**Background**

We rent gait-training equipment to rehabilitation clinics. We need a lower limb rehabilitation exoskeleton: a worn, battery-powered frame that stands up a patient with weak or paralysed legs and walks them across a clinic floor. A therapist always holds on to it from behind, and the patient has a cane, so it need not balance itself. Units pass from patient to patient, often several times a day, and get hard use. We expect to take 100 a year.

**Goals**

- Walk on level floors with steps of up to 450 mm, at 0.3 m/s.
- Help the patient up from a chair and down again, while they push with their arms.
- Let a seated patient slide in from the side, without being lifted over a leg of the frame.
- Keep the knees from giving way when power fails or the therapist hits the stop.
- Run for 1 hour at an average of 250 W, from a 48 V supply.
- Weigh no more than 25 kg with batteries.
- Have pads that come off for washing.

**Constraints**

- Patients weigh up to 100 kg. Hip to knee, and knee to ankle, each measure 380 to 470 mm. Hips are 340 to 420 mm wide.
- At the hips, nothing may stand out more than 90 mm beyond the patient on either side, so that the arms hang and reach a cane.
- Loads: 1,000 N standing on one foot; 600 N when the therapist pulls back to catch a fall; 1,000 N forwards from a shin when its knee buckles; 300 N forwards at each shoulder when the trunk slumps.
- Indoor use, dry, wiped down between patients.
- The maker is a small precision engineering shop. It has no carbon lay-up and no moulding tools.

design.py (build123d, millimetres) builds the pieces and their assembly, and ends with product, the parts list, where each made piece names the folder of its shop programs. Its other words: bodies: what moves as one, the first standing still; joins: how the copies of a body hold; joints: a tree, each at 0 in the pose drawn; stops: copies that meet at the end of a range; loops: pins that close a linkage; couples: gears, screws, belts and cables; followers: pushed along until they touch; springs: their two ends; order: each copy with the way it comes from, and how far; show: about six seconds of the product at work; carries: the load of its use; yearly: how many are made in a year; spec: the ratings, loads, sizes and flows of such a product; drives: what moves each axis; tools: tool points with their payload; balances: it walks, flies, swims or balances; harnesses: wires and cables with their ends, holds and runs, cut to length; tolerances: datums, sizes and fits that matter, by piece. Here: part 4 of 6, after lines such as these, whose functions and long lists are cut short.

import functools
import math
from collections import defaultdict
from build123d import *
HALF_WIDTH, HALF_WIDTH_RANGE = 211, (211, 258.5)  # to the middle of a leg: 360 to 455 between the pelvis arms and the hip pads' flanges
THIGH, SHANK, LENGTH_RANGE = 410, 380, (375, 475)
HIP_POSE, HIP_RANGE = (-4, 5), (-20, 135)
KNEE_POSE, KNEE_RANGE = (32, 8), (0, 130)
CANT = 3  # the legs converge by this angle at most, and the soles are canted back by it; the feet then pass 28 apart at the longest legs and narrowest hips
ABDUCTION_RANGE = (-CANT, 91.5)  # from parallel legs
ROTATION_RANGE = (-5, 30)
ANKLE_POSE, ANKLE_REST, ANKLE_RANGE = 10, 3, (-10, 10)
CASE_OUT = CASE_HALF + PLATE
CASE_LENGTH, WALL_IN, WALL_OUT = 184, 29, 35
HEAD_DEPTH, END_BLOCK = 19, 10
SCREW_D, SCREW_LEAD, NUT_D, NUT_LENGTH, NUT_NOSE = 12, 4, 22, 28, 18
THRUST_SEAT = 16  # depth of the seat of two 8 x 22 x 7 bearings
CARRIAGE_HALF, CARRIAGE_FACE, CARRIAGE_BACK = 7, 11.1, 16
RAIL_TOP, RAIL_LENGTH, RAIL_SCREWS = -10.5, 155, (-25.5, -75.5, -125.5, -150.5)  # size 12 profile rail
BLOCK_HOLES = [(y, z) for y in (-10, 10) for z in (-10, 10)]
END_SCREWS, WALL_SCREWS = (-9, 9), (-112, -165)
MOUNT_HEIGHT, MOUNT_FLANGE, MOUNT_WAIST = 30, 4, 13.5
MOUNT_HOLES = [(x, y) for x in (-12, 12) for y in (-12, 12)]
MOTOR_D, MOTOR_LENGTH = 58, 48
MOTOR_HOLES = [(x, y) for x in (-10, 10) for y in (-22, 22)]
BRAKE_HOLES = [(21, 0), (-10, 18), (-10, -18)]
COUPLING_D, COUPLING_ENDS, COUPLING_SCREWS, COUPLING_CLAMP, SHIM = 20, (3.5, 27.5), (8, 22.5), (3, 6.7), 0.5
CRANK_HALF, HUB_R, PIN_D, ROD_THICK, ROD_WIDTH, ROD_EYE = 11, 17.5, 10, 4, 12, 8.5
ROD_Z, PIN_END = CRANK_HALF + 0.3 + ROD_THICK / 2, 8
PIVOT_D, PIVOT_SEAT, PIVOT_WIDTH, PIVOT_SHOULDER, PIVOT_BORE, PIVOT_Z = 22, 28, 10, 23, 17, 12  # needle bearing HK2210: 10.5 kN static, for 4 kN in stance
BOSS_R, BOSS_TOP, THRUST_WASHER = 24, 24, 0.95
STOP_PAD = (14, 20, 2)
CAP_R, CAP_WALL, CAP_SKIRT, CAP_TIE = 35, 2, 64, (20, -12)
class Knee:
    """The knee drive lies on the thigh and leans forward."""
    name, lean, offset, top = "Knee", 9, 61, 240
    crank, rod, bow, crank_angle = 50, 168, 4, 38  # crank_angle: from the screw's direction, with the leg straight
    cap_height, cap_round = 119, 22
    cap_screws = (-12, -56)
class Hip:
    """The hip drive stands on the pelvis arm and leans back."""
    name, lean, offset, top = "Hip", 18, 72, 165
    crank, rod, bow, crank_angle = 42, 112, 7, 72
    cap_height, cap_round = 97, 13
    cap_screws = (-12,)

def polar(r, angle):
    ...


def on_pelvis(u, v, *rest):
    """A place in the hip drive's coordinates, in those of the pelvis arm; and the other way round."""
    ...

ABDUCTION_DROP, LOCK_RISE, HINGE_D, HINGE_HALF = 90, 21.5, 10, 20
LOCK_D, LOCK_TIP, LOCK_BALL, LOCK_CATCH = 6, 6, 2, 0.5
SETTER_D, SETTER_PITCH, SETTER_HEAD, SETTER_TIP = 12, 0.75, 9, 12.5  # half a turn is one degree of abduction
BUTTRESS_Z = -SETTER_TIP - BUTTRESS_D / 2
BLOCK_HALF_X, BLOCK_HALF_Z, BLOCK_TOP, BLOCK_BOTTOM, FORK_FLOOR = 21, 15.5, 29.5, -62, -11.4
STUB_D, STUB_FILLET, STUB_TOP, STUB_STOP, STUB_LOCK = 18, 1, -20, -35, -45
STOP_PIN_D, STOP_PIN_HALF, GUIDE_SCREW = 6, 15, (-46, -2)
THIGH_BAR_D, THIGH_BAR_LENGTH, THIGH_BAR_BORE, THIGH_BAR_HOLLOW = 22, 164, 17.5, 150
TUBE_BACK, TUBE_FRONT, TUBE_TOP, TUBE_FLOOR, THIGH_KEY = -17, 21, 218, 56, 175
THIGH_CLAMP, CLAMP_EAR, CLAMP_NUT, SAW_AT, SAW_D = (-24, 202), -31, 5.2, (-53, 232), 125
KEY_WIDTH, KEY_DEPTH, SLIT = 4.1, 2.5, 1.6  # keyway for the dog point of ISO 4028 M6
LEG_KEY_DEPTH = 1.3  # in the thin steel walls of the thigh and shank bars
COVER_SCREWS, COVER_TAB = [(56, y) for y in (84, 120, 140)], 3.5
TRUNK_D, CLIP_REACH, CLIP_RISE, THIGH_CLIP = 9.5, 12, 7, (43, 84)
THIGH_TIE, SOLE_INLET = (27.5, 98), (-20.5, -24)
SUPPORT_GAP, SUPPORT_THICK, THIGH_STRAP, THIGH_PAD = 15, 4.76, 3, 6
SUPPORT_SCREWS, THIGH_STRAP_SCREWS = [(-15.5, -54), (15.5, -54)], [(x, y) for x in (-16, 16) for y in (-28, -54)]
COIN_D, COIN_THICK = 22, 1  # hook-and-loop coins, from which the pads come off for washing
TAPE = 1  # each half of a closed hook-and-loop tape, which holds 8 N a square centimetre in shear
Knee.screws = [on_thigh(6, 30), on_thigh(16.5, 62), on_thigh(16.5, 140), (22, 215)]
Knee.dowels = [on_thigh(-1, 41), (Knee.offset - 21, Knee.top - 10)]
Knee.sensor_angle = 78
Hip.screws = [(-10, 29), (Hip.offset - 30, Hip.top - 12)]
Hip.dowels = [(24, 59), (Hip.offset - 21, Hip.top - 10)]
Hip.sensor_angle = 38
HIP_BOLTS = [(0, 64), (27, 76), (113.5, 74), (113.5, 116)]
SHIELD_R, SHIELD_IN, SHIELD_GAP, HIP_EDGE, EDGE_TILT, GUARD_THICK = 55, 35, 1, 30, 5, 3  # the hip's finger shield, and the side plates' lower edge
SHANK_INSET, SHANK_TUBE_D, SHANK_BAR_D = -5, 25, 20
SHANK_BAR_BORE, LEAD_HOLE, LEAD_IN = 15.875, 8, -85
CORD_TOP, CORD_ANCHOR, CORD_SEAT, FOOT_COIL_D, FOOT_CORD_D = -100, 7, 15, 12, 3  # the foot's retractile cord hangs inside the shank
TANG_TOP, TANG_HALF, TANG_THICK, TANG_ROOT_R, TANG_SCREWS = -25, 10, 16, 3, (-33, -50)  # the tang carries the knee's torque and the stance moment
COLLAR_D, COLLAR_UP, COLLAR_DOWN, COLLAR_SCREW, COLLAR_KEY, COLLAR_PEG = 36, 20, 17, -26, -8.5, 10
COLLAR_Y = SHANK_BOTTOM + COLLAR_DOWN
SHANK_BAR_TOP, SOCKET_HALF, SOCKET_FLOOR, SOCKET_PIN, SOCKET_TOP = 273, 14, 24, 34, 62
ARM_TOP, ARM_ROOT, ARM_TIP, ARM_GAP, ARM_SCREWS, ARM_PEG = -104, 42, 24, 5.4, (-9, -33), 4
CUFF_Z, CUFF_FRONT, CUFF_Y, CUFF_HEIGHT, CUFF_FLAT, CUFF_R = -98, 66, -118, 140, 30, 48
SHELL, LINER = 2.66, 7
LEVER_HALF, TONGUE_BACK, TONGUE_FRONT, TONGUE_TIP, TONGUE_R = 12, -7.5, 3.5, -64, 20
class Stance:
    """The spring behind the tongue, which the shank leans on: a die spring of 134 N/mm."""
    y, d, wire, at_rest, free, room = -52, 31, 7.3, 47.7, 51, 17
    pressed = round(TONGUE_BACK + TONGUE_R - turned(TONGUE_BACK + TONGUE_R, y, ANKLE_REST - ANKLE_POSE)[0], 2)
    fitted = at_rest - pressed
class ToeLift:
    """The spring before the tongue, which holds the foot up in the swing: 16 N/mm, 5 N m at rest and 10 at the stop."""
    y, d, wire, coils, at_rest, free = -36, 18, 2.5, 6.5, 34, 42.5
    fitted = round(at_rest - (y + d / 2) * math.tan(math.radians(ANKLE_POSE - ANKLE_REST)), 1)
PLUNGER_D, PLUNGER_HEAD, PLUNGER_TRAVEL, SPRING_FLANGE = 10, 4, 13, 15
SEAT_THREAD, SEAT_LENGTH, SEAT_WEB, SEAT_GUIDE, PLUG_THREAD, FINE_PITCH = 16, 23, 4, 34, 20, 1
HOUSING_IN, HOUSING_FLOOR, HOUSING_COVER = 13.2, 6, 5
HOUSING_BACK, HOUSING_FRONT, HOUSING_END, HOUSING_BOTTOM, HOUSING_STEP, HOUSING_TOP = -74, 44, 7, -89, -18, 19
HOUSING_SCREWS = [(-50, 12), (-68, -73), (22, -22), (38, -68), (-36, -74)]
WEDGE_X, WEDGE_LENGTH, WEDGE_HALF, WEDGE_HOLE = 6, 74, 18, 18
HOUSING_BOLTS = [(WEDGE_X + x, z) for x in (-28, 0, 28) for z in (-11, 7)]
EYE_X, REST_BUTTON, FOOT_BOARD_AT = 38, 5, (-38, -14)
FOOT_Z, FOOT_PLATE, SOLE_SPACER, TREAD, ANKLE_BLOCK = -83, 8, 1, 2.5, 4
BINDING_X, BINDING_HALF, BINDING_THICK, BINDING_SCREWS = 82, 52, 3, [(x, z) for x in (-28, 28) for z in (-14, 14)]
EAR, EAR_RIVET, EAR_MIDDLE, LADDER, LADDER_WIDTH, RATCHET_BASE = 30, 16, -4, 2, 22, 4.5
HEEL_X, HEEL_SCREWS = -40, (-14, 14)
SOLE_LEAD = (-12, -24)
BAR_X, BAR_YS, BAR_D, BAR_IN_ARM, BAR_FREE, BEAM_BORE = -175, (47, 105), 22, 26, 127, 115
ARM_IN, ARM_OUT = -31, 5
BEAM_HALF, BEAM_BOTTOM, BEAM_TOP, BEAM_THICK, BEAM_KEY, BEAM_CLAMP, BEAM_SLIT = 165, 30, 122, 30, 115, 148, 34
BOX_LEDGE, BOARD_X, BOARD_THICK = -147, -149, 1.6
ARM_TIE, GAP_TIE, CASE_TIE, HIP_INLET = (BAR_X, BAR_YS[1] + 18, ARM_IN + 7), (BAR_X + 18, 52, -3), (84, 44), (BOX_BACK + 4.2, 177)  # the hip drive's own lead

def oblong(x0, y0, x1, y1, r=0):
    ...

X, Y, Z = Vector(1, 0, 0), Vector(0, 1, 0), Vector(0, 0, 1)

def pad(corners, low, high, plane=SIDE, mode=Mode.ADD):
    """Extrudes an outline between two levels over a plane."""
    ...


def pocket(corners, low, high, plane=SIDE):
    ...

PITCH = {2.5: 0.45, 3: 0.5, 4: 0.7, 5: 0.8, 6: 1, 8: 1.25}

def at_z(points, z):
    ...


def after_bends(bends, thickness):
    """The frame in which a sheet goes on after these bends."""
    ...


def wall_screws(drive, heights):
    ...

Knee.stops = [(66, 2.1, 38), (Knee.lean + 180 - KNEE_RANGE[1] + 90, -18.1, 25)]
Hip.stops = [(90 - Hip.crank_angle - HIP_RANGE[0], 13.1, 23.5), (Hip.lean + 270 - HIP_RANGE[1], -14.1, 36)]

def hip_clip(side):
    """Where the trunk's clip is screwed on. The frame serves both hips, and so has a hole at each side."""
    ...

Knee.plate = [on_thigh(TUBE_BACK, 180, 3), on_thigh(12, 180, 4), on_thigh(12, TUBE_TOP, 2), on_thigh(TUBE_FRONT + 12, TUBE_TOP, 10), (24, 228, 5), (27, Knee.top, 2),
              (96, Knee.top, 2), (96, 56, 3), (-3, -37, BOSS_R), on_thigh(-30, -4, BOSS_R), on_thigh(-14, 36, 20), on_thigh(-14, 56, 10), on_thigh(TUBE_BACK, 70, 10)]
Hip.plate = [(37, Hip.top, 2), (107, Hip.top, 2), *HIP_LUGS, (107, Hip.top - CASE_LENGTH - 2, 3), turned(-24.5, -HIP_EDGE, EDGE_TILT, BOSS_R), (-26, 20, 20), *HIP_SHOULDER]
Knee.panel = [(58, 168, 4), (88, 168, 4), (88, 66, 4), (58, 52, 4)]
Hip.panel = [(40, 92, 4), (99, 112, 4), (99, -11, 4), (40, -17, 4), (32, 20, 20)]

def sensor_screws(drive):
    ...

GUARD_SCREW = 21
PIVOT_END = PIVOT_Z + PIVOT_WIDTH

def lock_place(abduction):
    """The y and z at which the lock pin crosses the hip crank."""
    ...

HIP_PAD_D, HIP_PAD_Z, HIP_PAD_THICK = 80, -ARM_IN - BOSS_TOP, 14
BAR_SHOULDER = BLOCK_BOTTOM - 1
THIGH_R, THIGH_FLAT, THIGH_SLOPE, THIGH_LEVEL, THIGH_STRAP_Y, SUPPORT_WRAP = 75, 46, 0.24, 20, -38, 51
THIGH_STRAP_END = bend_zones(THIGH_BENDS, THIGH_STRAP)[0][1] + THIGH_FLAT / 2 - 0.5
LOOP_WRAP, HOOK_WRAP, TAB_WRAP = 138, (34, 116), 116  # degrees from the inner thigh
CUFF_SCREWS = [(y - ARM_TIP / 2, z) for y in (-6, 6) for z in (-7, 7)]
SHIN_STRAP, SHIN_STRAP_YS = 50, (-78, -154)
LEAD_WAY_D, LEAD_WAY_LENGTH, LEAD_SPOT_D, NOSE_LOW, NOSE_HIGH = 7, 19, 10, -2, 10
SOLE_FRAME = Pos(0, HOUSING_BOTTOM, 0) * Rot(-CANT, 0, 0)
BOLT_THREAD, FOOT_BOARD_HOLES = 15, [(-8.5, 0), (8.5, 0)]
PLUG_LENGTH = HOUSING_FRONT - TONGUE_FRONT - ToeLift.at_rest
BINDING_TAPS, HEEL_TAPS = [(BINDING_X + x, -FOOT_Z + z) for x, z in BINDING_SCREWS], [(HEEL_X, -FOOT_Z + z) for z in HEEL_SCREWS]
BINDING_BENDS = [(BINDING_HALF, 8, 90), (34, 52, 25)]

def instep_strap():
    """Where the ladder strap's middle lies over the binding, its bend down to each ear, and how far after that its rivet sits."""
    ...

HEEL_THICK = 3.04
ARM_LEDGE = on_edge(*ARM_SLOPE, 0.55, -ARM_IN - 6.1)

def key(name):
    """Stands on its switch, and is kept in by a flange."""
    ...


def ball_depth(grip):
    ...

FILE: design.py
def make_buckle(length, width, height):
    with BuildPart() as p:
        pad(oblong(-length / 2, -width / 2, length / 2, width / 2, 4), 0, height)
        fillet(p.faces().sort_by(Axis.Z)[-1].edges(), 1.5)
        for x in (-length / 4, length / 4):
            pocket(oblong(x - 2, 3 - width / 2, x + 2, width / 2 - 3, 1), 0, height)
    return p.part


# ---- The list of pieces

BLACK_PLASTIC, BLACK_CLOTH, BRIGHT, BLACK_STEEL = "#242426 plastic", "#161616 fabric", "stainless steel", "blackened steel"
HARD_ALLOY, ALLOY, SHEET_ALLOY, STEEL = "aluminium 7075-T6", "aluminium 6061-T6", "aluminium 5052-H32", "alloy steel 42CrMo4"
PIECES, SYMMETRY, HANDED = {}, defaultdict(lambda: "y"), set()


def made(names, material, finish, mirror_of="y", folder=None):
    """mirror_of: the axis of its own along which the piece is symmetric, so that it serves both sides; None if left and right differ."""
    for name in names.split(", "):
        SYMMETRY[name] = mirror_of or "z"
        if not mirror_of:
            HANDED.add(name)
        for full in [name] if mirror_of else [f"{hand} {name.lower()}" for hand in ("Right", "Left")]:
            PIECES[full] = {"folder": folder or full.lower().replace(" ", "_"), "material": material, "finish": finish}


def bought(name, what, finish=None, grams=None, material=None, threads=(), mirror_of="y", **more):
    SYMMETRY[name] = mirror_of
    given = {"bought": what, "finish": finish, "grams": grams, "material": material, "threads": list(threads), **more}
    PIECES[name] = {word: value for word, value in given.items() if value}


def thread(d, start, end, male=False, pitch=None):
    return {"male": male, "d": d, "pitch": pitch or PITCH[d], "from": list(start), "to": list(end)}


ANODISED = "black anodised"
made("Knee frame, Hip frame, Ankle lever, Support spacer", HARD_ALLOY, ANODISED, "z")
made("Knee outer plate, Knee inner plate, Hip inner plate, Hip outer plate, Knee crank, Hip crank, Abduction block, Shin arm, Ankle housing, Ankle cover, Pelvis arm, Foot plate, Shoulder stay", HARD_ALLOY, ANODISED, None)
made("End block, Motor mount, Pivot cap, Shank collar, Guide bar, Stub washer, Spring seat, Spring plug", HARD_ALLOY, ANODISED)
made("Pelvis beam, Spine box, Ribbed panel, Handle, Handle post", ALLOY, ANODISED)
made("Back plate", HARD_ALLOY, ANODISED)
made("Strap clamp", ALLOY, ANODISED)
made("Thigh support, Shin shell, Ankle block", ALLOY, ANODISED, "x")
made("Heel stop", SHEET_ALLOY, ANODISED)
made("Nut carriage, Knee rod, Hip rod", STEEL, BLACK_STEEL, "z")
made("Thigh bar, Shank tube, Shank bar, Crank pin, Abduction setter, Spring plunger, Abduction pin, Ankle pin", STEEL, BLACK_STEEL)
made("Pivot shaft", "bearing steel 100Cr6", "steel")
made("Magnet holder", ALLOY, "aluminium")
made("Toe spring", "spring steel", "steel")
made("Knee pivot cover, Hip pivot cover, Hip guard, Cable guide, Rear cover, Rear shield, Top hood", "PA12", BLACK_PLASTIC)
made("Knee guard, Knee filler, Hip filler", "PA12", BLACK_PLASTIC, "z")
made("Knee outer cap, Knee inner cap, Hip outer cap, Hip inner cap, Connector cover, Battery dock", "PA12", BLACK_PLASTIC, None)
made("Battery case", "PA12", "#38383b plastic", None)
made("Battery latch", "PA12", BLACK_PLASTIC, "x")
made("Battery lid", "PA12", "#38383b plastic", "x")
made("Controller front, Controller back", "PA12", "#38383b plastic")
made("Arrow key", "PA12", "grey plastic")
made("Side key", "PA12", "#d9923b plastic")
made("Enter key", "PA12", "#1f8f55 plastic")
for key_name, colour in (("Menu key", "grey"), ("Step key", "#d8d020")):
    made(key_name, "PA12", f"{colour} plastic", folder="round_key")
made("Shoe binding", "PP", BLACK_PLASTIC, "x")
made("Shin liner, Thigh pad, Back foam", "foam", "black foam", "x")
made("Hip pad", "foam", "black foam")
made("Thigh strap, Thigh tab, Back cover, Abdominal wrap, Lumbar pad, Back cushion", "fabric", BLACK_CLOTH, "x")
made("Shin strap, Shin tab, Wrap strap, Long wrap strap, Ring loop, Lifter, Lifter tab, Side tab, Chest strap, Seat flap, Right shoulder strap, Left shoulder strap, Right side webbing, Left side webbing", "fabric", BLACK_CLOTH)
made("Tread, Sole spacer, Insole, Stop pad", "rubber", "black rubber", "z")
made("Servo board, Power board, Computer board, Key board, Foot board", "FR4", "green plastic", "x")
made("Display frame", "PA12", BLACK_PLASTIC)
made("Display gasket", "foam", "black foam")
made("Display lens", "acrylic", "clear")
made("Right shoulder piping, Left shoulder piping, Strap keeper, Upper wrap binding, Lower wrap binding, Wrap stay, Back yoke, Wing pad", "fabric", BLACK_CLOTH)
PIECES["Abduction setter"]["threads"] = [thread(SETTER_D, (0, 0, -SETTER_HEAD), (0, 0, SETTER_HEAD), True, SETTER_PITCH)]
PIECES["Spring seat"]["threads"] = [thread(SEAT_THREAD, (0, 0, -SEAT_LENGTH), (0, 0, -6), True, FINE_PITCH)]
PIECES["Spring plug"]["threads"] = [thread(PLUG_THREAD, (0, 0, -PLUG_LENGTH), (0, 0, 0), True, FINE_PITCH)]
for hand_name in ("Right", "Left"):
    PIECES[f"{hand_name} hip crank"]["threads"] = [thread(SETTER_D, *((0, lock_place(-CANT)[0], s * CRANK_HALF) for s in (1, -1)), False, SETTER_PITCH)]
    PIECES[f"{hand_name} ankle housing"]["threads"] = [thread(SEAT_THREAD, (HOUSING_BACK, Stance.y, 0), (HOUSING_BACK + HOUSING_END, Stance.y, 0), False, FINE_PITCH),
                                                       thread(PLUG_THREAD, (HOUSING_FRONT, ToeLift.y, 0), (HOUSING_FRONT - HOUSING_END, ToeLift.y, 0), False, FINE_PITCH)]

MOTOR = "brushless servo motor 58 x 48, 48 V, 0.7 N m rated, 1.5 N m peak, 3000 rpm, with 12 bit RS-485 encoder"
BRAKE, BALL_SCREW, RAIL = "spring-applied brake 2 N m, 48 V 6 W", "ball screw 12 x 4 with M18x1 nut and wipers", "profile rail size 12, tapped M4 from below, with long block (IKO LWLG12-N)"
bought("Motor stator", MOTOR, "black paint", 400, "steel", [thread(4, (x, y, 0), (x, y, 8)) for x, y in MOTOR_HOLES] + [thread(3, (x, y, MOTOR_LENGTH), (x, y, MOTOR_LENGTH - 7)) for x, y in BRAKE_HOLES])
bought("Motor rotor", MOTOR, "steel", 170, "steel")
bought("Brake body", BRAKE, "zinc steel", 220, "steel")
bought("Brake disc", BRAKE, "steel", 20, "steel")
bought("Ball screw", BALL_SCREW, "steel", 135, "steel", [thread(8, (0, 0, -3), (0, 0, 3.5), True, 1)])
bought("Ball nut", BALL_SCREW, "steel", 65, "steel", [thread(NUT_NOSE, (0, 0, 0), (0, 0, 10), True, 1)])
bought("Guide rail", RAIL, "steel", 100, "steel", [thread(4, (WALL_IN, w, 0), (WALL_IN - 8, w, 0)) for w in RAIL_SCREWS], "z")
bought("Guide block", RAIL, "steel", 54, "steel", [thread(3, (CARRIAGE_BACK, y, z), (CARRIAGE_BACK + 3.5, y, z)) for y, z in BLOCK_HOLES], "z")
bought("Coupling", "backlash-free jaw coupling 20 x 24, clamp hubs with D bores 6 and 8, 5 N m rated, 10 N m peak", "aluminium", 16, "aluminium",
       [thread(2.5, (-0.4, COUPLING_CLAMP[1], z), (-6, COUPLING_CLAMP[1], z)) for z in COUPLING_SCREWS])
bought("Locknut", "ISO4035 M8x1")  # set with thread locker
bought("Bearing shim", "shim ring DIN 988 16 x 22 x 0.5", "steel", 0.7, "steel")
for ring, grams in (("inner", 4), ("outer", 8)):
    bought(f"Thrust bearing {ring} ring", "angular contact ball bearing 708A, 8 x 22 x 7, 30 degrees", "steel", grams, "steel")
    bought(f"End bearing {ring} ring", "BEARING 686")
bought("Pivot bearing", "drawn cup needle roller bearing HK2210, 22 x 28 x 10", "steel", 13, "steel")
bought("Thrust washer", "PTFE-faced thrust washer 22 x 35 x 1", "bronze", 4, "bronze")
bought("Rod bush", "wrapped plain bush 10 x 12 x 4", "bronze", 1, "bronze")
bought("Hinge bush", "wrapped plain bush 10 x 12 x 20", "bronze", 5, "bronze")
bought("Stub bush", "wrapped plain bush 18 x 20 x 10", "bronze", 5, "bronze")
bought("Stub flanged bush", "flanged plain bush 18 x 20 x 12", "bronze", 7, "bronze")
bought("Ankle bush", "flanged plain bush 12 x 14 x 9", "bronze", 4, "bronze")
bought("Sensor magnet", "MAGNET 6x2.5")  # magnetised across its diameter
bought("Joint encoder", "absolute magnetic angle encoder, 14 bit RS-485, 3.3 V, with JST SH socket", "black plastic", 6, "ABS")
bought("Plate dowel", "ISO2338 5x10", BLACK_STEEL)
for pin_name, pin_size, grams in (("Adduction stop", "10x40", 24), ("Rotation stop", "6x30", 6.6)):
    bought(f"{pin_name} pin", f"hardened dowel pin ISO 8734 {pin_size} m6", "steel", grams, "hardened steel")
bought("Socket pin", "ISO2338 5x28", BLACK_STEEL)
bought("Arm peg", "ISO2338 4x6", BLACK_STEEL)
bought("Spring pin", "ISO2338 10x20")
for lock_name, lock_unit, grams in (("Abduction", "ball lock pin 6 x 42, 17-4 PH, with button", 19), ("Rotation", "ball lock pin 6 x 31, 17-4 PH, with button and L handle", 19)):
    bought(f"{lock_name} lock pin", lock_unit, BRIGHT, grams, "stainless steel")
    bought(f"{lock_name} lock ball", lock_unit, BRIGHT, 0.03, "stainless steel")
bought("Ankle spring", "die spring ISO 10243, medium load (blue), 32 x 51, 134 N/mm, shot peened", "#2a4f9a paint", 95, "spring steel")
bought("Rest button", "hardened rest button DIN 6321 A 6 x 5", "steel", 1.7, "hardened steel")
bought("Seat locknut", "thin nut M16x1, 19 across flats", BLACK_STEEL, 2.6, "steel", [thread(SEAT_THREAD, (0, 0, 0), (0, 0, 3), False, FINE_PITCH)])
bought("Strap washer", "large washer ISO 7093 M4", BLACK_STEEL, 0.8, "steel")
bought("Hook-and-loop coin", "pair of self-adhesive low-profile hook-and-loop coins, 22", BLACK_CLOTH, 0.3, "fabric")
for half_name, grams in (("loop", (3.5, 3.8, 3)), ("hook", (2, 1.8, 1.4))):
    for lay_name in ("rising", "falling"):
        bought(f"Thigh {half_name} tape {lay_name}", f"sew-on hook-and-loop tape 50 wide, 210 of loop and 125 of hook, ends cut {lay_name}", BLACK_CLOTH, grams[0], "fabric")
    bought(f"Shin {half_name} tape", "sew-on hook-and-loop tape 50 wide, 245 of loop and 115 of hook", BLACK_CLOTH, grams[1], "fabric")
    bought(f"Wrap {half_name} tape", "sew-on hook-and-loop tape 38 wide, 225 of loop and 115 of hook", BLACK_CLOTH, grams[2], "fabric")
bought("Braking resistor", "aluminium-housed wirewound resistor 12 ohm 50 W", "#b8963c paint", 32, "aluminium")
bought("Thermal cut-out", "bimetal thermal switch KSD9700, normally closed, opens at 80 C, 24 V 2 A, with leads", "white plastic", 2, "PA6")
bought("Washer", "ISO7089 M6", BLACK_STEEL)
bought("Key screw", "dog point set screw ISO 4028 M6x8 with nylon patch", BLACK_STEEL, 1.1, "steel", [thread(6, (0, 0, 3), (0, 0, 8), True)])
bought("Eye screw", "eye screw M8x22", BRIGHT, 40, "steel", [thread(8, (0, 0, 0), (0, 0, -22), True)])
bought("Eye locknut", "ISO4035 M8", BLACK_STEEL)
bought("Clamp nut", "ISO4032 M6", BLACK_STEEL)
bought("Cable clip", "cushioned P-clip for 9.5 mm", "black plastic", 3, "PA6", mirror_of="x")
bought("Tie mount", "self-adhesive cable tie mount 12.5 x 12.5", "black plastic", 0.4, "PA6")
bought("Lead bush", "rubber grommet 6.5 x 8, with one flange", "black rubber", 0.1, "rubber")
bought("Grommet", "rubber grommet 13 x 17 for a wall of 4", "black rubber", 1.4, "rubber")
bought("Cable gland", "GLAND M16", "black plastic")
bought("Sole sensor", "force sensing resistor film, heel and toe zones, 3.3 V", "black plastic", 8, "PET", mirror_of="z")
bought("Board spacer", "nylon spacer 3.2 x 5 x 2", "white plastic", 0.1, "PA6")

bought("Cell pack", "lithium-ion battery 7S3P 18650, 25.2 V 7.5 Ah, with protection board, thermistor and blind-mate plug", "#3a6ea8 plastic", 1080, "steel", mirror_of="x")
bought("Dock socket", "blind-mate battery socket, 4 poles, 60 V 30 A", "black plastic", 9, "PA6")
bought("Stop button", "emergency stop switch 16 mm, 1 NC, 60 V 1 A", "#c0281e plastic", 20, "PA6", [thread(16, (0, 0, 0), (0, 0, -14), True, 1)])
bought("Power button", "latching push switch 16 mm, 60 V 3 A", BRIGHT, 16, "steel", [thread(16, (0, 0, 0), (0, 0, -14), True, 1)])
bought("Switch nut", "panel nut M16x1", BRIGHT, 2, "steel", [thread(16, (0, 0, 0), (0, 0, 3), False, 1)])
bought("Display", "monochrome LCD module 100 x 34, SPI, 3.3 V", "#b5cfae plastic", 38, "glass")
bought("Key switch", "tactile switch 6 x 6 x 5", "black plastic", 0.25, "PA6")
bought("Key plunger", "tactile switch 6 x 6 x 5", "black plastic", 0.05, "PA6")
bought("Cradle magnet", "MAGNET 12x3")
bought("Coiled lead", "retractile cord 4 x 0.14 with moulded strain reliefs", "black rubber", 75, "rubber")
bought("Strain relief", "retractile cord 4 x 0.14 with moulded strain reliefs", "black rubber", 3, "rubber")
FOOT_CORD, RATCHET = "retractile cord 2 x 2 x 0.08, 110 to 440 long, with moulded anchors and straight tails", "ratchet buckle with toothed ladder strap, 22 wide"
for cord_name, grams in (("Foot cord", 12), ("Upper cord anchor", 2), ("Lower cord anchor", 1.5)):
    bought(cord_name, FOOT_CORD, "black rubber", grams, "rubber")
bought("D-ring", "D-ring for 38 webbing", "#4a4a4c plastic", 5, "acetal (POM)")
bought("Ladder buckle", "ladder lock buckle for 25 webbing", "black plastic", 5, "acetal (POM)")
bought("Chest buckle", "side release buckle for 20 webbing", "black plastic", 7, "acetal (POM)")
bought("Release buckle", "side release buckle for 25 webbing, rated 500 N", "black plastic", 12, "acetal (POM)")
bought("Ratchet buckle", RATCHET, "black plastic", 18, "acetal (POM)")
bought("Ladder strap", RATCHET, "black plastic", 9, "TPU")
bought("Binding rivet", "RIVET 4x5", BLACK_STEEL)
SCREW_STANDARDS = {"Cap": "ISO4762", "Button": "ISO7380", "Countersunk": "ISO10642", "Set": "ISO4026", "Tapping": "TAPPING"}


# ---- Where each copy goes, what it is joined to, and the order of assembly

PLACES, BODIES = defaultdict(list), defaultdict(list, torso=[])
JOINS, JOINTS, LOOPS, COUPLES, DRIVES, STOPS, SPRINGS, FOLLOWERS = [], [], [], [], [], [], [], []


def facing(at, z_dir, x_dir=None):
    return Location(Plane(tuple(at), x_dir=x_dir, z_dir=z_dir))


def join(a, b, how):
    JOINS.append([a, b, how])


class Link:
    """A frame on one body. Places are given as for the right side, and are mirrored on the left (side = -1)."""

    def __init__(self, frame, body, side=1):
        self.frame, self.body, self.side = frame, body, side
        self.hand = "right" if side > 0 else "left"

    def flip(self, v):
        v = Vector(v)
        return Vector(v.X, v.Y, self.side * v.Z)

    def place(self, local, mirror_of="z"):
        plane = Plane(local)
        x, z = (self.flip(v) * (self.side if mirror_of == axis else 1) for v, axis in ((plane.x_dir, "x"), (plane.z_dir, "z")))
        return self.frame * facing(self.flip(plane.origin), z, x)

    def link(self, local, body=None):
        return Link(self.place(local), f"{self.hand} {body}" if body else self.body, self.side)

    def point(self, *at):
        return list((self.frame * Pos(self.flip(at))).position)

    def way(self, v):
        return list((self.frame * Pos(self.flip(v).normalized())).position - self.frame.position)

    def copy(self, piece, local=Location()):
        name = f"{self.hand.title()} {piece.lower()}" if piece in HANDED else piece
        PLACES[name].append(self.place(local, SYMMETRY[piece]))
        BODIES[self.body].append(f"{name}-{len(PLACES[name])}")
        return BODIES[self.body][-1]

    def step(self, copies, way, travel):
        return {"put": [copies] if isinstance(copies, str) else list(copies), "from": self.way(way), "travel": travel}

    def group(self, name, steps, way, travel):
        return [{"group": f"{self.hand} {name}", "steps": steps}, self.step(f"@{self.hand} {name}", way, travel)]

    def screws(self, kind, size, spots, way):
        """Screws whose heads bear at the spots, and which come from way. Threads in metal get thread locker, or a nylon patch where they pass plastic."""
        name = f"{kind} screw {size}"
        bought(name, f"{SCREW_STANDARDS[kind]} {size}", BLACK_STEEL)
        return self.step([self.copy(name, facing(p, way)) for p in spots], way, float(size.split("x")[1]) + 2)

    def joint(self, name, kind, moves, at, axis, span=None, pose=0, **more):
        sense = self.side if kind == "hinge" else 1
        JOINTS.append({"name": f"{self.hand} {name}", "type": kind, "on": self.body, "moves": moves.body, "at": self.point(*at), "axis": self.way(Vector(axis) * sense), **more})
        if span:
            JOINTS[-1]["range"] = [round(v - pose, 2) for v in span]
        return JOINTS[-1]


def first(*copies):
    return {"put": list(copies)}


def stops(joint, low, high=None):
    STOPS.extend({"joint": joint["name"], "at": at, "between": list(pair)} for at, pair in zip(joint["range"], (low, high or low)))


def bearing(name, turning, fixed, shaft, housing, local_turning, local_fixed):
    rings = [turning.copy(f"{name} inner ring", local_turning), fixed.copy(f"{name} outer ring", local_fixed)]
    join(rings[0], shaft, "press")
    join(rings[1], housing, "press")
    return rings


def lead_bush(link, wall, at, way):
    bush = link.copy("Lead bush", facing(at, -way))
    join(bush, wall, "glue")
    return link.step(bush, way, 8)


def coins(link, frame, spots, hard, soft):
    """Hook-and-loop coins on the XY plane of the frame: one half of each sticks to the hard piece, and the other to the soft one."""
    some = [link.copy("Hook-and-loop coin", frame * Pos(*spot)) for spot in spots]
    JOINS.extend([coin, other, "glue"] for coin in some for other in (hard, soft))
    return some


def linkage(drive, flexion):
    """The crank pin, the height of the trunnions, and the rods' lean, at this flexion."""
    v, u = polar(drive.crank, drive.crank_angle + flexion)
    lean = math.degrees(math.asin((drive.offset - u) / drive.rod))
    return (u, v), v + polar(drive.rod, lean)[0], lean


def fit_cap(drive, case):
    crown = case.link(Pos(drive.offset, drive.top, 0) * Rot(0, 0 if drive is Knee else 180, 0))
    steps = [crown.step(crown.copy(f"{drive.name} {half} cap"), way, 45) for half, way in (("outer", Z), ("inner", -Z))]
    steps += [crown.screws("Tapping", "2.9x9.5", [(CAP_TIE[0], drive.cap_height + CAP_TIE[1], -2.5)], -Z) | {"travel": 40}]
    return steps + [case.screws("Button", "M3x10", at_z(wall_screws(drive, drive.cap_screws), s * (CASE_OUT + 0.2 + CAP_WALL)), s * Z) for s in (1, -1)]


def fit_drive(drive, case, output, flexion, span):
    """One drive in the frame `case`, with its crank on `output`. Gives its steps, and its copies by name."""
    tag, e, top = drive.name.lower(), drive.offset, drive.top
    pin, height, lean = linkage(drive, flexion)
    head = case.link(Pos(e, top, 0))
    rotor = case.link(Pos(e, top, 0), f"{tag} rotor")
    nut = case.link(Pos(e, height, 0), f"{tag} nut")
    rods = case.link(Pos(*pin) * Rot(0, 0, -lean), f"{tag} rods")
    crank_side = Link(case.frame, output.body, case.side)

    def up(w, across=X):
        return facing((0, w, 0), Y, across)

    frame, rail, block, carriage = case.copy(f"{drive.name} frame"), head.copy("Guide rail"), nut.copy("Guide block"), nut.copy("Nut carriage")
    turn = X if drive is Knee else -X  # the hip motor's leads point to the rear
    screw, ball_nut = rotor.copy("Ball screw", up(0, turn)), nut.copy("Ball nut", up(-CARRIAGE_HALF))
    steps = [first(frame)]
    steps += case.group(f"{tag} guide", [first(rail, block), nut.step(carriage, -X, 20), nut.screws("Button", "M3x8", [(CARRIAGE_FACE, y, z) for y, z in BLOCK_HOLES], -X)], Z, 40)
    steps += [head.screws("Countersunk", "M4x12", [(WALL_OUT, w, 0) for w in RAIL_SCREWS], X), case.step([screw, ball_nut], -Y, 260)]
    steps += [case.step(bearing("Thrust bearing", rotor, head, screw, frame, up(w), up(w)), Y, 40) for w in (-THRUST_SEAT, 7 - THRUST_SEAT)]
    end = END_BLOCK - CASE_LENGTH
    end_block = head.copy("End block", up(end))
    steps += [case.step(rotor.copy("Locknut", up(14 - THRUST_SEAT)), Y, 25)]
    steps += case.group(f"{tag} end block", [first(end_block), case.step(bearing("End bearing", rotor, head, screw, end_block, up(end - 5), up(end - 5)), Y, 10)], -Y, 30)
    coupling, hubs = rotor.copy("Coupling", up(0, turn)), Link(rotor.place(up(0, turn), "y"), rotor.body)
    steps += [head.screws("Countersunk", "M3x12", [(WALL_OUT, end - 3.5, z) for z in END_SCREWS], X), case.step(head.copy("Bearing shim", up(14 - THRUST_SEAT)), Y, 25),
              case.step(head.copy("Motor mount", up(0, turn)), Y, 35), head.screws("Cap", "M3x10", [(x, MOUNT_FLANGE, z) for x, z in MOUNT_HOLES], Y), case.step(coupling, Y, 35)]
    motor = [head.copy("Motor stator", up(MOUNT_HEIGHT, turn)), rotor.copy("Motor rotor", up(MOUNT_HEIGHT, turn))]
    JOINS.extend([coupling, shaft, "clamp"] for shaft in (screw, motor[1]))
    steps += [case.step(motor, Y, 30), head.screws("Cap", "M4x10", [(x, MOUNT_HEIGHT - MOUNT_FLANGE, z) for x, z in MOTOR_HOLES], -Y),
              hubs.screws("Cap", "M2.5x8", [(*COUPLING_CLAMP, z) for z in COUPLING_SCREWS], X) | {"travel": 20}]
    named = {"frame": frame, "motor": motor[0]}
    if drive is Knee:
        rear = MOUNT_HEIGHT + MOTOR_LENGTH
        named["brake"] = head.copy("Brake body", up(rear))
        steps += [case.step([named["brake"], rotor.copy("Brake disc", up(rear))], Y, 20), head.screws("Cap", "M3x25", [(x, rear + 20, z) for x, z in BRAKE_HOLES], Y)]
    pads = [case.copy("Stop pad", Rot(0, 0, angle) * facing((along, offset - math.copysign(STOP_PAD[2] / 2, offset), 0), Y, X)) for angle, offset, along in drive.stops]
    steps += [case.step(pads, Z, 30)]
    crank, filler, shaft = output.copy(f"{drive.name} crank"), output.copy(f"{drive.name} filler"), crank_side.copy("Pivot shaft")
    magnet, crank_pin = crank_side.copy("Sensor magnet", Pos(0, 0, PIVOT_END - 2.5)), rods.copy("Crank pin")
    crank_bush, holder = crank_side.copy("Hinge bush", Pos(*pin, -10)), crank_side.copy("Magnet holder", Pos(0, 0, PIVOT_END))
    JOINS.extend([[shaft, crank, "press"], [crank_bush, crank, "press"], [holder, shaft, "glue"], [magnet, holder, "glue"], [filler, crank, "glue"], *([p, frame, "glue"] for p in pads)])
    plates = ("outer", "inner") if drive is Knee else ("inner", "outer")
    for s in (-1, 1):
        link, plate = rods.copy(f"{drive.name} rod", Pos(0, 0, s * ROD_Z)), case.copy(f"{drive.name} {plates[s < 0]} plate")
        bush = rods.copy("Rod bush", Pos(0, drive.rod, s * ROD_Z - ROD_THICK / 2))
        dowels = [case.copy("Plate dowel", facing((u, v, s * CASE_OUT), -s * Z)) for u, v in drive.dowels]
        JOINS.extend([[bush, link, "press"], [crank_pin, link, "press"]] + [[d, frame, "press"] for d in dowels])
        if s > 0:
            steps += case.group(f"{tag} crank", [first(crank), case.step([shaft, crank_bush, filler], Z, 40), case.step(holder, Z, 10), case.step(magnet, Z, 10)], Z, 50)
        needles, washer = (case.copy(name, facing((0, 0, s * PIVOT_Z), way * s * Z)) for name, way in (("Pivot bearing", 1), ("Thrust washer", -1)))
        join(needles, plate, "press")
        steps += case.group(f"{tag} {plates[s < 0]} rod", [first(link), case.step([bush, crank_pin] if s < 0 else bush, Z, 10)], s * Z, 35)
        steps += [case.step(washer, s * Z, 15), *case.group(f"{tag} {plates[s < 0]} plate", [first(plate), case.step(needles, -s * Z, 15)], s * Z, 30)]
        steps += [case.step(dowels, s * Z, 15)]  # pressed in through the plate, until they are flush with it
        steps += [case.screws("Countersunk", "M3x8", at_z(drive.screws, s * CASE_OUT), s * Z), case.screws("Button", "M3x8", at_z(wall_screws(drive, WALL_SCREWS), s * CASE_OUT), s * Z)]
        if s < 0:
            cap = case.copy("Pivot cap", facing((0, 0, -BOSS_TOP), -Z))
            join(cap, plate, "glue")
            steps += [case.step(cap, -Z, 10)]
    steps += fit_cap(drive, case) if drive is Knee else []  # the hip's goes on over its lead
    sensor = Rot(0, 0, drive.sensor_angle) * Pos(0, 0, BOSS_TOP)
    named |= {"plate": plate, "crank": crank, "encoder": case.copy("Joint encoder", sensor), "pivot cover": case.copy(f"{drive.name} pivot cover", sensor)}
    steps += [case.step(named["encoder"], Z, 20)]
    named["closing"] = [case.step(named["pivot cover"], Z, 20), case.screws("Countersunk", "M2.5x10", at_z(sensor_screws(drive), BOSS_TOP + 5), Z) | {"travel": 30}]

    joint = case.joint(tag, "hinge", output, (0, 0, 0), -Z, span, flexion)
    crank_side.joint(f"{tag} rods", "hinge", rods, (*pin, 0), Z)
    case.joint(f"{tag} nut", "slide", nut, (e, height, 0), Y, [linkage(drive, span[1])[1] - 0.2, linkage(drive, span[0])[1] + 0.2], height)
    case.joint(f"{tag} rotor", "hinge", rotor, (e, top, 0), Y)
    LOOPS.append({"between": [rods.body, nut.body], "at": case.point(e, height, 0), "axis": case.way(Z)})
    COUPLES.append({"follows": rotor.body, "drive": nut.body, "ratio": -360 / SCREW_LEAD, "between": [screw, ball_nut], "unit": True})
    DRIVES.append({"joint": joint["name"], "by": motor, "rated": 40, "peak": 83, "speed": 183, "brake": drive is Knee})
    return steps, named

class Leg:

    def __init__(self, torso_frame, side):
        k = side < 0
        self.hip_pose, self.knee_pose = HIP_POSE[k], KNEE_POSE[k]
        self.torso = Link(torso_frame, "torso", side)
        self.pelvis = self.torso.link(Pos(0, 0, HALF_WIDTH), "pelvis")
        self.hip_case = self.pelvis.link(Rot(0, 0, Hip.lean) * Rot(0, 180, 0))
        self.hip = self.pelvis.link(Rot(0, 0, self.hip_pose), "hip link")
        self.block = self.hip.link(Pos(0, -ABDUCTION_DROP, 0) * Rot(CANT, 0, 0), "upper thigh")
        self.bar = self.block.link(Location(), "thigh bar")
        self.thigh = self.block.link(Pos(0, ABDUCTION_DROP - THIGH, 0), "thigh")
        self.knee_case = self.thigh.link(Rot(0, 0, -Knee.lean))
        self.shank = self.thigh.link(Rot(0, 0, -self.knee_pose), "shank")
        self.lower = self.shank.link(Pos(0, -SHANK, SHANK_INSET), "lower shank")
        self.lever = self.lower.link(Rot(0, 0, ANKLE_REST))
        self.foot = self.lower.link(Rot(0, 0, ANKLE_POSE), "foot")
        self.sole = self.foot.link(SOLE_FRAME)
        self.named, self.closing = {}, []  # closing: the covers that go on after the wiring
        self.raised = {f"{self.torso.hand} hip": 80}  # lengths and ankle are set with the robot on its chair

    def fit_hip(self, beam):
        torso, pelvis, case = self.torso, self.pelvis, self.hip_case
        steps, self.named["hip"] = fit_drive(Hip, self.hip_case, self.hip, self.hip_pose, HIP_RANGE)
        floor = self.hip_case.link(Pos(Hip.offset, Hip.top - CASE_LENGTH, 0))
        steps += [floor.step(floor.copy("Hip guard", facing((0, 0, 0), Y, X)), -Y, 20), floor.screws("Countersunk", "M4x8", [(GUARD_SCREW, -GUARD_THICK, 0)], -Y)]
        arm = pelvis.copy("Pelvis arm")
        bars = [pelvis.copy("Guide bar", facing((BAR_X, y, ARM_IN), Z, way)) for y, way in zip(BAR_YS, (-Y, Y))]
        flange = Rot(0, 0, Hip.sensor_angle) * Pos(0, 0, BOSS_TOP + HIP_PAD_Z)
        cushion = self.hip_case.copy("Hip pad", flange * Pos(0, 0, HIP_PAD_THICK / 2))
        grips = coins(self.hip_case, flange, [(-COIN_D, 0), (COIN_D, 0)], self.named["hip"]["pivot cover"], cushion)
        JOINS.extend([b, arm, "press"] for b in bars)
        self.named["clips"] = [case.copy("Cable clip", Location(hip_clip(1)) * Rot(0, 0, 180))]
        mounts = {"ledge": case.copy("Tie mount", Location(ARM_LEDGE)), "arm": pelvis.copy("Tie mount", facing(ARM_TIE, Y, Z)), "case": case.copy("Tie mount", Pos(*CASE_TIE, CASE_OUT) * Rot(0, 0, 10))}
        self.named["mounts"] |= mounts
        JOINS.extend([mount, seat, "glue"] for mount, seat in zip(mounts.values(), (arm, arm, self.named["hip"]["plate"])))
        self.named["mounts"]["gap"] = hidden = pelvis.copy("Tie mount", facing(GAP_TIE, X, Y))
        join(hidden, arm, "glue")
        fitted = pelvis.group("pelvis arm", [first(arm), pelvis.step(hidden, X, 10), pelvis.step(bars, -Z, 40), pelvis.screws("Button", "M8x20", [(BAR_X, y, ARM_OUT - 4) for y in BAR_YS], Z)], -Z, 60)
        steps += fitted + [pelvis.screws("Cap", "M6x20", [on_pelvis(u, v, ARM_IN + 6) for u, v in HIP_BOLTS], -Z)]
        self.closing += [*self.named["hip"]["closing"], pelvis.step(grips, -Z, 10), pelvis.step(cushion, -Z, 30)]
        steps += [case.step(self.named["clips"], hip_clip(1).z_dir, 20), case.screws("Button", "M4x8", [hip_clip(1).offset(2).origin], hip_clip(1).z_dir),
                  case.step([mounts["ledge"], mounts["case"]], Z, 20), pelvis.step(mounts["arm"], Y, 10), *fit_cap(Hip, case)]
        reach = BAR_D / 2 - KEY_DEPTH + 0.2
        keys = [torso.copy("Key screw", facing((BAR_X, y + s * reach, BEAM_KEY), s * Y)) for y, s in zip(BAR_YS, (-1, 1))]
        stops(torso.joint("hip width", "slide", pelvis, (BAR_X, BAR_YS[0], BEAM_HALF), Z, HALF_WIDTH_RANGE, HALF_WIDTH, holds_by=[beam, bars[0]]), (keys[0], bars[0]))
        return torso.group("hip", steps, Z, 160) + [torso.step(keys[0], -Y, 15), torso.step(keys[1], Y, 15), torso.screws("Cap", "M8x30", [(BAR_X - BEAM_THICK / 2, sum(BAR_YS) / 2, BEAM_CLAMP)], -X)]

    def fit_thigh_cuff(self):
        block, inside = self.block, -BLOCK_HALF_Z - SUPPORT_GAP
        level, outside = SUPPORT_SCREWS[0][1], inside + THIGH_STRAP
        layers = [facing((0, level, z), -Z, -X) for z in (outside, inside, inside - SUPPORT_THICK)]
        strap, support, cushion = (block.copy(name, layer) for name, layer in zip(("Thigh strap", "Thigh support", "Thigh pad"), layers))

        def on_strap(thickness, across=X, angle=0):
            """Where a layer starts whose outside lies so far out from the strap."""
            middle = facing((0, level + THIGH_STRAP_Y - THIGH_SLOPE * THIGH_STRAP_END, inside - 2 * THIGH_R - THIGH_STRAP - thickness), Z, across)
            return middle * after_bends([(THIGH_FLAT / 2, THIGH_R + THIGH_STRAP, angle)], thickness)

        tab, tapes = block.copy("Thigh tab", on_strap(2 * TAPE + 2) * Pos(-THIGH_FLAT / 2, 0, 0)), []
        for s in (1, -1):
            lay = "rising" if s == block.side else "falling"
            tapes += [block.copy(f"Thigh loop tape {lay}", on_strap(TAPE, s * X)), block.copy(f"Thigh hook tape {lay}", on_strap(2 * TAPE, s * X, HOOK_WRAP[0]))]
            JOINS.extend([[tapes[-2], strap, "sew"], [tapes[-1], tab, "sew"]])
        spots = [(x, level + y) for x, y in THIGH_STRAP_SCREWS]
        strapped = [first(strap), block.step(support, Y - Z, 130), block.step([block.copy("Strap washer", Pos(*p, outside)) for p in spots], Z, 10),
                    block.screws("Button", "M4x8", at_z(spots, outside + 1), Z), block.step(tapes, -Y, 130), block.step(tab, -Y, 130)]
        return [block.step(block.copy("Support spacer", Pos(0, level, inside + SUPPORT_GAP / 2)), -Z, 20), *block.group("thigh cuff", strapped, -Z, 30),
                block.screws("Button", "M5x30", at_z(SUPPORT_SCREWS, inside - SUPPORT_THICK), -Z),
                block.step(coins(block, layers[2], [(0, -16), (0, -44)], support, cushion), -Z, 10), block.step(cushion, Y - Z, 130)]

    def fit_lock(self, name, at, way, grip):
        """A ball lock pin in the abduction block; it goes in, as it comes out, with its button held. Gives its step, and the moves that draw it."""
        block, seat, pull = self.block, facing(at, way, Y), grip + LOCK_TIP + 2
        lock = block.link(Location(), f"{name} lock")
        parts, pressed = [lock.copy(f"{name.title()} lock pin", seat)], {}
        for s, place in ((1, "upper"), (-1, "lower")):
            ball, centre = lock.link(Location(), f"{name} {place} ball"), seat * Pos(s * ((LOCK_D - LOCK_BALL) / 2 + LOCK_CATCH), 0, -ball_depth(grip))
            parts += [ball.copy(f"{name.title()} lock ball", centre)]
            pressed[lock.joint(f"{name} {place} ball", "slide", ball, tuple(centre.position), -s * Y, (0, LOCK_CATCH), holds_by=[parts[-1], parts[0]])["name"]] = LOCK_CATCH
        joint = block.joint(f"{name} lock", "slide", lock, at, way, (0, pull), comes_out=True, after=pressed, holds_by=[parts[1], self.named["fork"]])
        return block.step(parts, way, pull + 5), pressed | {joint["name"]: pull}

    def fit_upper_thigh(self):
        block, bar, crank = self.block, self.bar, self.named["hip"]["crank"]
        fork, stub = block.copy("Abduction block"), bar.copy("Thigh bar", facing((0, BAR_SHOULDER, 0), Y, X))
        upper, lower = block.copy("Stub bush", facing((0, STUB_TOP, 0), -Y)), block.copy("Stub flanged bush", facing((0, BLOCK_BOTTOM, 0), Y))
        stop = bar.copy("Rotation stop pin", facing((-STOP_PIN_HALF, STUB_STOP, 0), X))
        bush, pin = self.hip.copy("Hinge bush", facing((-10, -ABDUCTION_DROP, 0), X)), block.copy("Abduction pin", facing((HINGE_HALF, 0, 0), -X))
        setter, buttress = self.hip.copy("Abduction setter", facing((0, *lock_place(-CANT)), -Z, X)), block.copy("Adduction stop pin", facing((-HINGE_HALF, LOCK_RISE, BUTTRESS_Z), X))
        self.named |= {"fork": fork, "thigh bar": stub}
        JOINS.extend([[upper, fork, "press"], [lower, fork, "press"], [bush, crank, "press"], [pin, fork, "press"], [buttress, fork, "press"], [stop, stub, "press"]])
        steps = [first(fork), block.step(upper, Y, 70), block.step(lower, -Y, 20), block.step(stub, -Y, 60), block.step(bar.copy("Stub washer", facing((0, STUB_TOP + 0.2, 0), Y)), Y, 60),
                 bar.screws("Countersunk", "M6x12", [(0, STUB_TOP + 4.2, 0)], Y), block.step(stop, -X, 40), block.step(block.copy("Cable guide", facing((BLOCK_HALF_X, *GUIDE_SCREW), Y, X)), X, 20),
                 block.step(block.copy("Washer", facing((BLOCK_HALF_X + 4, *GUIDE_SCREW), X)), X, 30), block.screws("Button", "M6x12", [(BLOCK_HALF_X + 5.6, *GUIDE_SCREW)], X),
                 block.step(buttress, X, 50), *self.fit_thigh_cuff()]
        abduction_lock, abduction_free = self.fit_lock("abduction", (-BLOCK_HALF_X, LOCK_RISE, 0), -X, 2 * BLOCK_HALF_X)  # from behind, clear of the knee's motor
        rotation_lock, rotation_free = self.fit_lock("rotation", (0, STUB_LOCK, BLOCK_HALF_Z), Z, 2 * BLOCK_HALF_Z)
        # In walking the lock pins hold these two joints; the hand moves them only while a pin is out
        stops(self.hip.joint("abduction", "hinge", block, (0, -ABDUCTION_DROP, 0), -X, ABDUCTION_RANGE, -CANT, after=abduction_free, holds_by="hand"), (setter, buttress), (crank, fork))
        stops(block.joint("rotation", "hinge", bar, (0, STUB_STOP, 0), -Y, ROTATION_RANGE, after=rotation_free, holds_by="hand"), (stop, fork))
        return [self.hip.step(setter, Z, 30), block.step(bush, X, 30), *block.group("upper thigh", steps, -Y, 60), block.step(pin, X, 50), abduction_lock, rotation_lock]

    def fit_knee(self):
        thigh, shank, bar = self.thigh, self.shank, self.named["thigh bar"]
        steps, named = fit_drive(Knee, self.knee_case, shank, self.knee_pose, KNEE_RANGE)
        tube, arm = shank.copy("Shank tube", facing((0, 0, SHANK_INSET), Y, X)), shank.copy("Shin arm", Pos(0, ARM_TOP, SHANK_INSET))
        self.named |= {"knee": named, "shank tube": tube}

        def cuff(x, y, across=Z):
            return facing((CUFF_FRONT + x, y, CUFF_Z), -X, across)

        shell, liner = shank.copy("Shin shell", cuff(0, CUFF_Y)), shank.copy("Shin liner", cuff(-SHELL, CUFF_Y))
        layers = (("Shin strap", 2), ("Shin loop tape", 2 + TAPE), ("Shin hook tape", 2 + 2 * TAPE), ("Shin tab", 4 + 2 * TAPE))
        straps, loops, hooks, tabs = ([shank.copy(name, cuff(x, y, -Z)) for y in SHIN_STRAP_YS] for name, x in layers)
        peg = shank.copy("Arm peg", facing((-SHANK_BAR_D / 2 - 0.2, ARM_TOP - ARM_PEG / 2, SHANK_INSET), -X))
        JOINS.extend([[arm, tube, "clamp"], [peg, tube, "press"], *([a, b, "sew"] for a, b in zip(tabs + loops + hooks, straps + straps + tabs))])
        outer_coins = [coin for strap, y in zip(straps, SHIN_STRAP_YS) for coin in coins(shank, cuff(COIN_THICK, y), [(0, 0)], shell, strap)]
        soft = [first(shell), shank.step(outer_coins, X, 10), shank.step(straps[0], Y, 80), shank.step(straps[1], -Y, 80),
                *(shank.step(parts, way, 80) for k, way in enumerate((Y, -Y)) for parts in ([loops[k], hooks[k]], tabs[k])), shank.step(arm, X, 120),
                shank.screws("Countersunk", "M4x10", [(CUFF_FRONT - SHELL, ARM_TOP + y, CUFF_Z + z) for y, z in CUFF_SCREWS], -X),
                shank.step(coins(shank, cuff(-SHELL, CUFF_Y), [(0, -42), (0, 42)], shell, liner), -X, 10), shank.step(liner, Y, 150)]
        steps += [shank.step(tube, -Y, 60), shank.screws("Countersunk", "M5x20", [(0, y, CRANK_HALF) for y in TANG_SCREWS], Z), lead_bush(shank, tube, (-SHANK_TUBE_D / 2, LEAD_IN, SHANK_INSET), -X),
                  self.knee_case.step(self.knee_case.copy("Knee guard"), X, 120), self.knee_case.screws("Button", "M4x12", [(Knee.offset + GUARD_SCREW, Knee.top - CASE_LENGTH - 4, 0)], -Y),
                  shank.step(peg, -X, 10), *shank.group("shin cuff", soft, -Y, 240), shank.screws("Cap", "M5x20", [(24, ARM_TOP + y, SHANK_INSET + 5) for y in ARM_SCREWS], Z)]
        foot = (THIGH_CLIP[0] - CLIP_REACH, THIGH_CLIP[1])
        self.named["clips"] += [thigh.copy("Cable clip", facing((*foot, CASE_OUT), Z, -Y))]
        self.named["mounts"]["thigh"] = mount = thigh.copy("Tie mount", facing((*THIGH_TIE, CASE_OUT), Z, Y))
        join(mount, named["plate"], "glue")
        steps += [thigh.step([self.named["clips"][-1], mount], Z, 20), thigh.screws("Button", "M4x8", [(*foot, CASE_OUT + 2)], Z)]
        key = thigh.copy("Key screw", facing((LEG_KEY_DEPTH - 0.2 - THIGH_BAR_D / 2, THIGH_KEY, 0), -X))
        stops(self.bar.joint("thigh length", "slide", thigh, (0, ABDUCTION_DROP - THIGH + TUBE_TOP, 0), -Y, LENGTH_RANGE, THIGH, holds_by=[named["frame"], bar], after=self.raised), (key, bar))
        return thigh.group("knee", steps, -Y, 170) + [thigh.step(key, -X, 15), thigh.step(thigh.copy("Clamp nut", facing((*THIGH_CLAMP, CLAMP_NUT - 10), -Z, X)), -X, 16),
                                                      thigh.screws("Cap", "M6x16", [(*THIGH_CLAMP, 10 - CLAMP_NUT)], Z)]

    def fit_sole(self):
        """The foot plate with its bindings goes under the ankle housing; its bolts go in before the tread."""
        sole, top = self.sole, -ANKLE_BLOCK

        def layer(name, y):
            return sole.copy(name, facing((0, y, 0), Y, X))

        plate, insole, under = layer("Foot plate", top - FOOT_PLATE / 2), layer("Insole", top + 1.5), top - FOOT_PLATE
        spacer, sensor, tread = layer("Sole spacer", under - SOLE_SPACER / 2), layer("Sole sensor", under - SOLE_SPACER / 2), layer("Tread", under - SOLE_SPACER - TREAD / 2)
        shoe = facing((BINDING_X, top, FOOT_Z), Y, Z)
        binding, strap = sole.copy("Shoe binding", shoe), sole.copy("Ladder strap", shoe * instep_strap()[0])
        ears = [shoe * Pos(0, EAR_MIDDLE, 0) * Rot(0, 0, turn) * after_bends(BINDING_BENDS, BINDING_THICK) * facing((EAR_RIVET, 0, 0), -Z, X) for turn in (0, 180)]
        buckle, rivets = sole.copy("Ratchet buckle", ears[0]), [sole.copy("Binding rivet", ear * Pos(0, 0, LADDER)) for ear in ears]
        JOINS.extend([[insole, plate, "glue"], [spacer, plate, "glue"], [sensor, plate, "glue"], [tread, spacer, "glue"]])
        self.named["sole sensor"] = sensor
        bound = [first(plate), sole.step([binding, insole, sole.copy("Heel stop", facing((HEEL_X, top, FOOT_Z), Y, -X))], Y, 30),
                 sole.screws("Countersunk", "M4x10", [(x, top + BINDING_THICK, -y) for x, y in BINDING_TAPS], Y), sole.screws("Countersunk", "M3x10", [(x, top + HEEL_THICK, -y) for x, y in HEEL_TAPS], Y),
                 lead_bush(sole, plate, (SOLE_LEAD[0], top, SOLE_LEAD[1]), Y), sole.step([strap, buckle], Y, 60), *(sole.step(rivet, Plane(ear).z_dir * -1, 15) for rivet, ear in zip(rivets, ears))]
        return [sole.step(sole.copy("Ankle block", Pos(WEDGE_X, 0, 0)), -Y, 20), *sole.group("foot plate", bound, -Y, 150),
                sole.screws("Countersunk", "M5x25", [(x, under, z) for x, z in HOUSING_BOLTS], -Y), sole.step([spacer, sensor], -Y, 20), sole.step(tread, -Y, 20)]

    def fit_stance_spring(self, arm):
        """Seat, spring, plunger and draw screw make a cartridge, which is screwed back through the housing's rear wall."""
        foot, plunger = self.foot, self.foot.link(Pos(-Stance.pressed, 0, 0), "plunger")
        face = TONGUE_BACK - PLUNGER_HEAD - Stance.at_rest
        place = facing((face, Stance.y, 0), X, Y)
        seat, spring, tappet = foot.copy("Spring seat", place), foot.copy("Ankle spring", place), plunger.copy("Spring plunger", place)
        draw = plunger.screws("Cap", "M6x30", [(face - SEAT_WEB, Stance.y, 0)], -X) | {"travel": 55}  # a nylon patch keeps its setting
        SPRINGS.append({"copy": spring, "from": [foot.body, foot.point(face, Stance.y, 0)], "to": [plunger.body, plunger.point(face + Stance.at_rest, Stance.y, 0)]})
        joint = foot.joint("plunger", "slide", plunger, (face + SEAT_GUIDE, Stance.y, 0), X, (-PLUNGER_TRAVEL, 0), -Stance.pressed)
        stops(joint, (tappet, seat), (draw["put"][0], seat))
        FOLLOWERS.append({"joint": joint["name"], "between": [tappet, arm], "toward": 1})
        steps = foot.group("stance spring", [first(seat), foot.step(spring, X, 30), foot.step(tappet, X, 45), draw], Z, 45)
        steps[-1] = {"put": steps[-1]["put"], "path": [[v * 15.5 for v in foot.way(X)], [v * 45 for v in foot.way(Z)]]}
        return steps + [foot.step(foot.copy("Seat locknut", facing((HOUSING_BACK, Stance.y, 0), -X, Y)), -X, 10)]

    def fit_foot_cord(self):
        """It goes into the loose bar from below: the upper anchor passes the bore, and the lower one is pushed 12.5 into its end. Both tails come long, and are cut when they are threaded:
        the lower through the lever before the bar is pressed in, the upper through the shank tube, where it draws its anchor into the seat."""
        shank, lower, low = self.shank, self.lower, SOCKET_PIN + 2.5
        top, bottom = (0, CORD_TOP, SHANK_INSET), (0, low + CORD_ANCHOR, 0)
        parts = [shank.copy("Upper cord anchor", facing(top, Y)), shank.copy("Foot cord", facing(top, -Y)), lower.copy("Lower cord anchor", facing((0, low, 0), Y))]
        self.named |= {"upper anchor": parts[0], "lower anchor": parts[2]}
        JOINS.extend([[parts[0], self.named["shank tube"], "press"], [parts[2], self.named["shank bar"], "press"]])
        SPRINGS.append({"copy": parts[1], "from": [shank.body, shank.point(*top)], "to": [lower.body, lower.point(*bottom)]})
        return lower.group("shank bar", [first(self.named["shank bar"]), shank.step(parts, -Y, 270)], Y, 50)

    def fit_foot(self):
        shank, lower, lever, foot = self.shank, self.lower, self.lever, self.foot
        arm, bar = lever.copy("Ankle lever"), lower.copy("Shank bar", facing((0, 0, 0), Y, X))
        cross, spigot = lower.copy("Socket pin", Pos(0, SOCKET_PIN, -SOCKET_HALF)), lever.copy("Spring pin", facing((TONGUE_BACK + 0.5, ToeLift.y, 0), X))
        bushes = [lever.copy("Ankle bush", facing((0, 0, s * LEVER_HALF), -s * Z)) for s in (1, -1)]
        eye, button = lever.copy("Eye screw", facing((EYE_X, NOSE_HIGH + 4, 0), Y, X)), foot.copy("Rest button", facing((EYE_X - 1, HOUSING_STEP, 0), Y))
        housing, pin, cover = foot.copy("Ankle housing"), foot.copy("Ankle pin", Pos(0, 0, -HOUSING_IN - HOUSING_FLOOR)), foot.copy("Ankle cover")
        JOINS.extend([[c, arm, "press"] for c in (bar, cross, spigot, *bushes)] + [[pin, housing, "press"], [button, housing, "press"]])
        self.named["shank bar"] = bar
        inside = [first(arm), *self.fit_foot_cord(), lever.step([cross, bushes[0]], Z, 35), lever.step(bushes[1], -Z, 15), lever.step(spigot, -X, 30), lever.step(eye, Y, 25),
                  lever.step(lever.copy("Eye locknut", facing((EYE_X, NOSE_LOW, 0), -Y, Z)), -Y, 8)]
        far = (TONGUE_FRONT + ToeLift.at_rest, ToeLift.y, 0)
        spring = foot.copy("Toe spring", facing(far, -X, Y))
        SPRINGS.append({"copy": spring, "from": [foot.body, foot.point(*far)], "to": [lever.body, lever.point(TONGUE_FRONT, ToeLift.y, 0)]})
        x, y = FOOT_BOARD_AT
        spots = [(x + a, y + b) for a, b in FOOT_BOARD_HOLES]
        inlet = lead_bush(foot, housing, (*SOLE_INLET, -HOUSING_IN - HOUSING_FLOOR), -Z)
        self.named |= {"foot board": foot.copy("Foot board", Pos(x, y, 2 - HOUSING_IN)), "ankle housing": housing, "sole inlet": inlet["put"][0]}
        steps = [first(housing), inlet, foot.step(button, Y, 15), foot.step([pin] + [foot.copy("Board spacer", Pos(*p, -HOUSING_IN)) for p in spots], Z, 45), foot.step(self.named["foot board"], Z, 35),
                 foot.screws("Cap", "M2.5x8", at_z(spots, 2 + BOARD_THICK - HOUSING_IN), Z), *self.fit_stance_spring(arm), *foot.group("ankle lever", inside, Z, 45),
                 foot.step(spring, X, 50), foot.step(foot.copy("Spring plug", facing(far, -X, Y)), X, 15), *self.fit_sole()]
        self.closing += [foot.step(cover, Z, 20), foot.screws("Countersunk", "M3x10", at_z(HOUSING_SCREWS, HOUSING_IN + HOUSING_COVER), Z)]
        tube, collar = self.named["shank tube"], shank.copy("Shank collar", facing((0, COLLAR_Y, SHANK_INSET), Y, X))
        key = shank.copy("Key screw", facing((SHANK_BAR_D / 2 - LEG_KEY_DEPTH + 0.2, COLLAR_Y + COLLAR_KEY, SHANK_INSET), X))
        peg = shank.copy("Key screw", facing((SHANK_BAR_D / 2 + 0.1, COLLAR_Y + COLLAR_PEG, SHANK_INSET), X))
        join(collar, tube, "clamp")
        stops(shank.joint("shank length", "slide", lower, (0, COLLAR_Y, SHANK_INSET), -Y, LENGTH_RANGE, SHANK, holds_by=[tube, bar], after=self.raised), (key, bar))
        stops(lever.joint("ankle", "hinge", foot, (0, 0, 0), Z, ANKLE_RANGE, ANKLE_POSE, after=self.raised, holds_by="load", posed=True), (arm, housing), (eye, button))
        return [shank.step(collar, -Y, 130), shank.step(peg, X, 15), *shank.group("foot", steps, -Y, 250), shank.step(key, X, 15),
                shank.step(shank.copy("Clamp nut", facing((COLLAR_SCREW, COLLAR_Y, SHANK_INSET - 8), -Z)), -Z, 10), shank.screws("Button", "M6x25", [(COLLAR_SCREW, COLLAR_Y, SHANK_INSET + 8)], Z)]

    def fit(self, beam):
        return self.fit_hip(beam) + self.fit_upper_thigh() + self.fit_knee() + self.fit_foot()

    def close(self):
        self.named["connector cover"] = self.thigh.copy("Connector cover")
        return [*self.named["knee"]["closing"], self.thigh.step(self.named["connector cover"], Z, 40),
                self.thigh.screws("Button", "M2.5x6", at_z(COVER_SCREWS, CASE_OUT + COVER_TAB), Z), *self.closing]
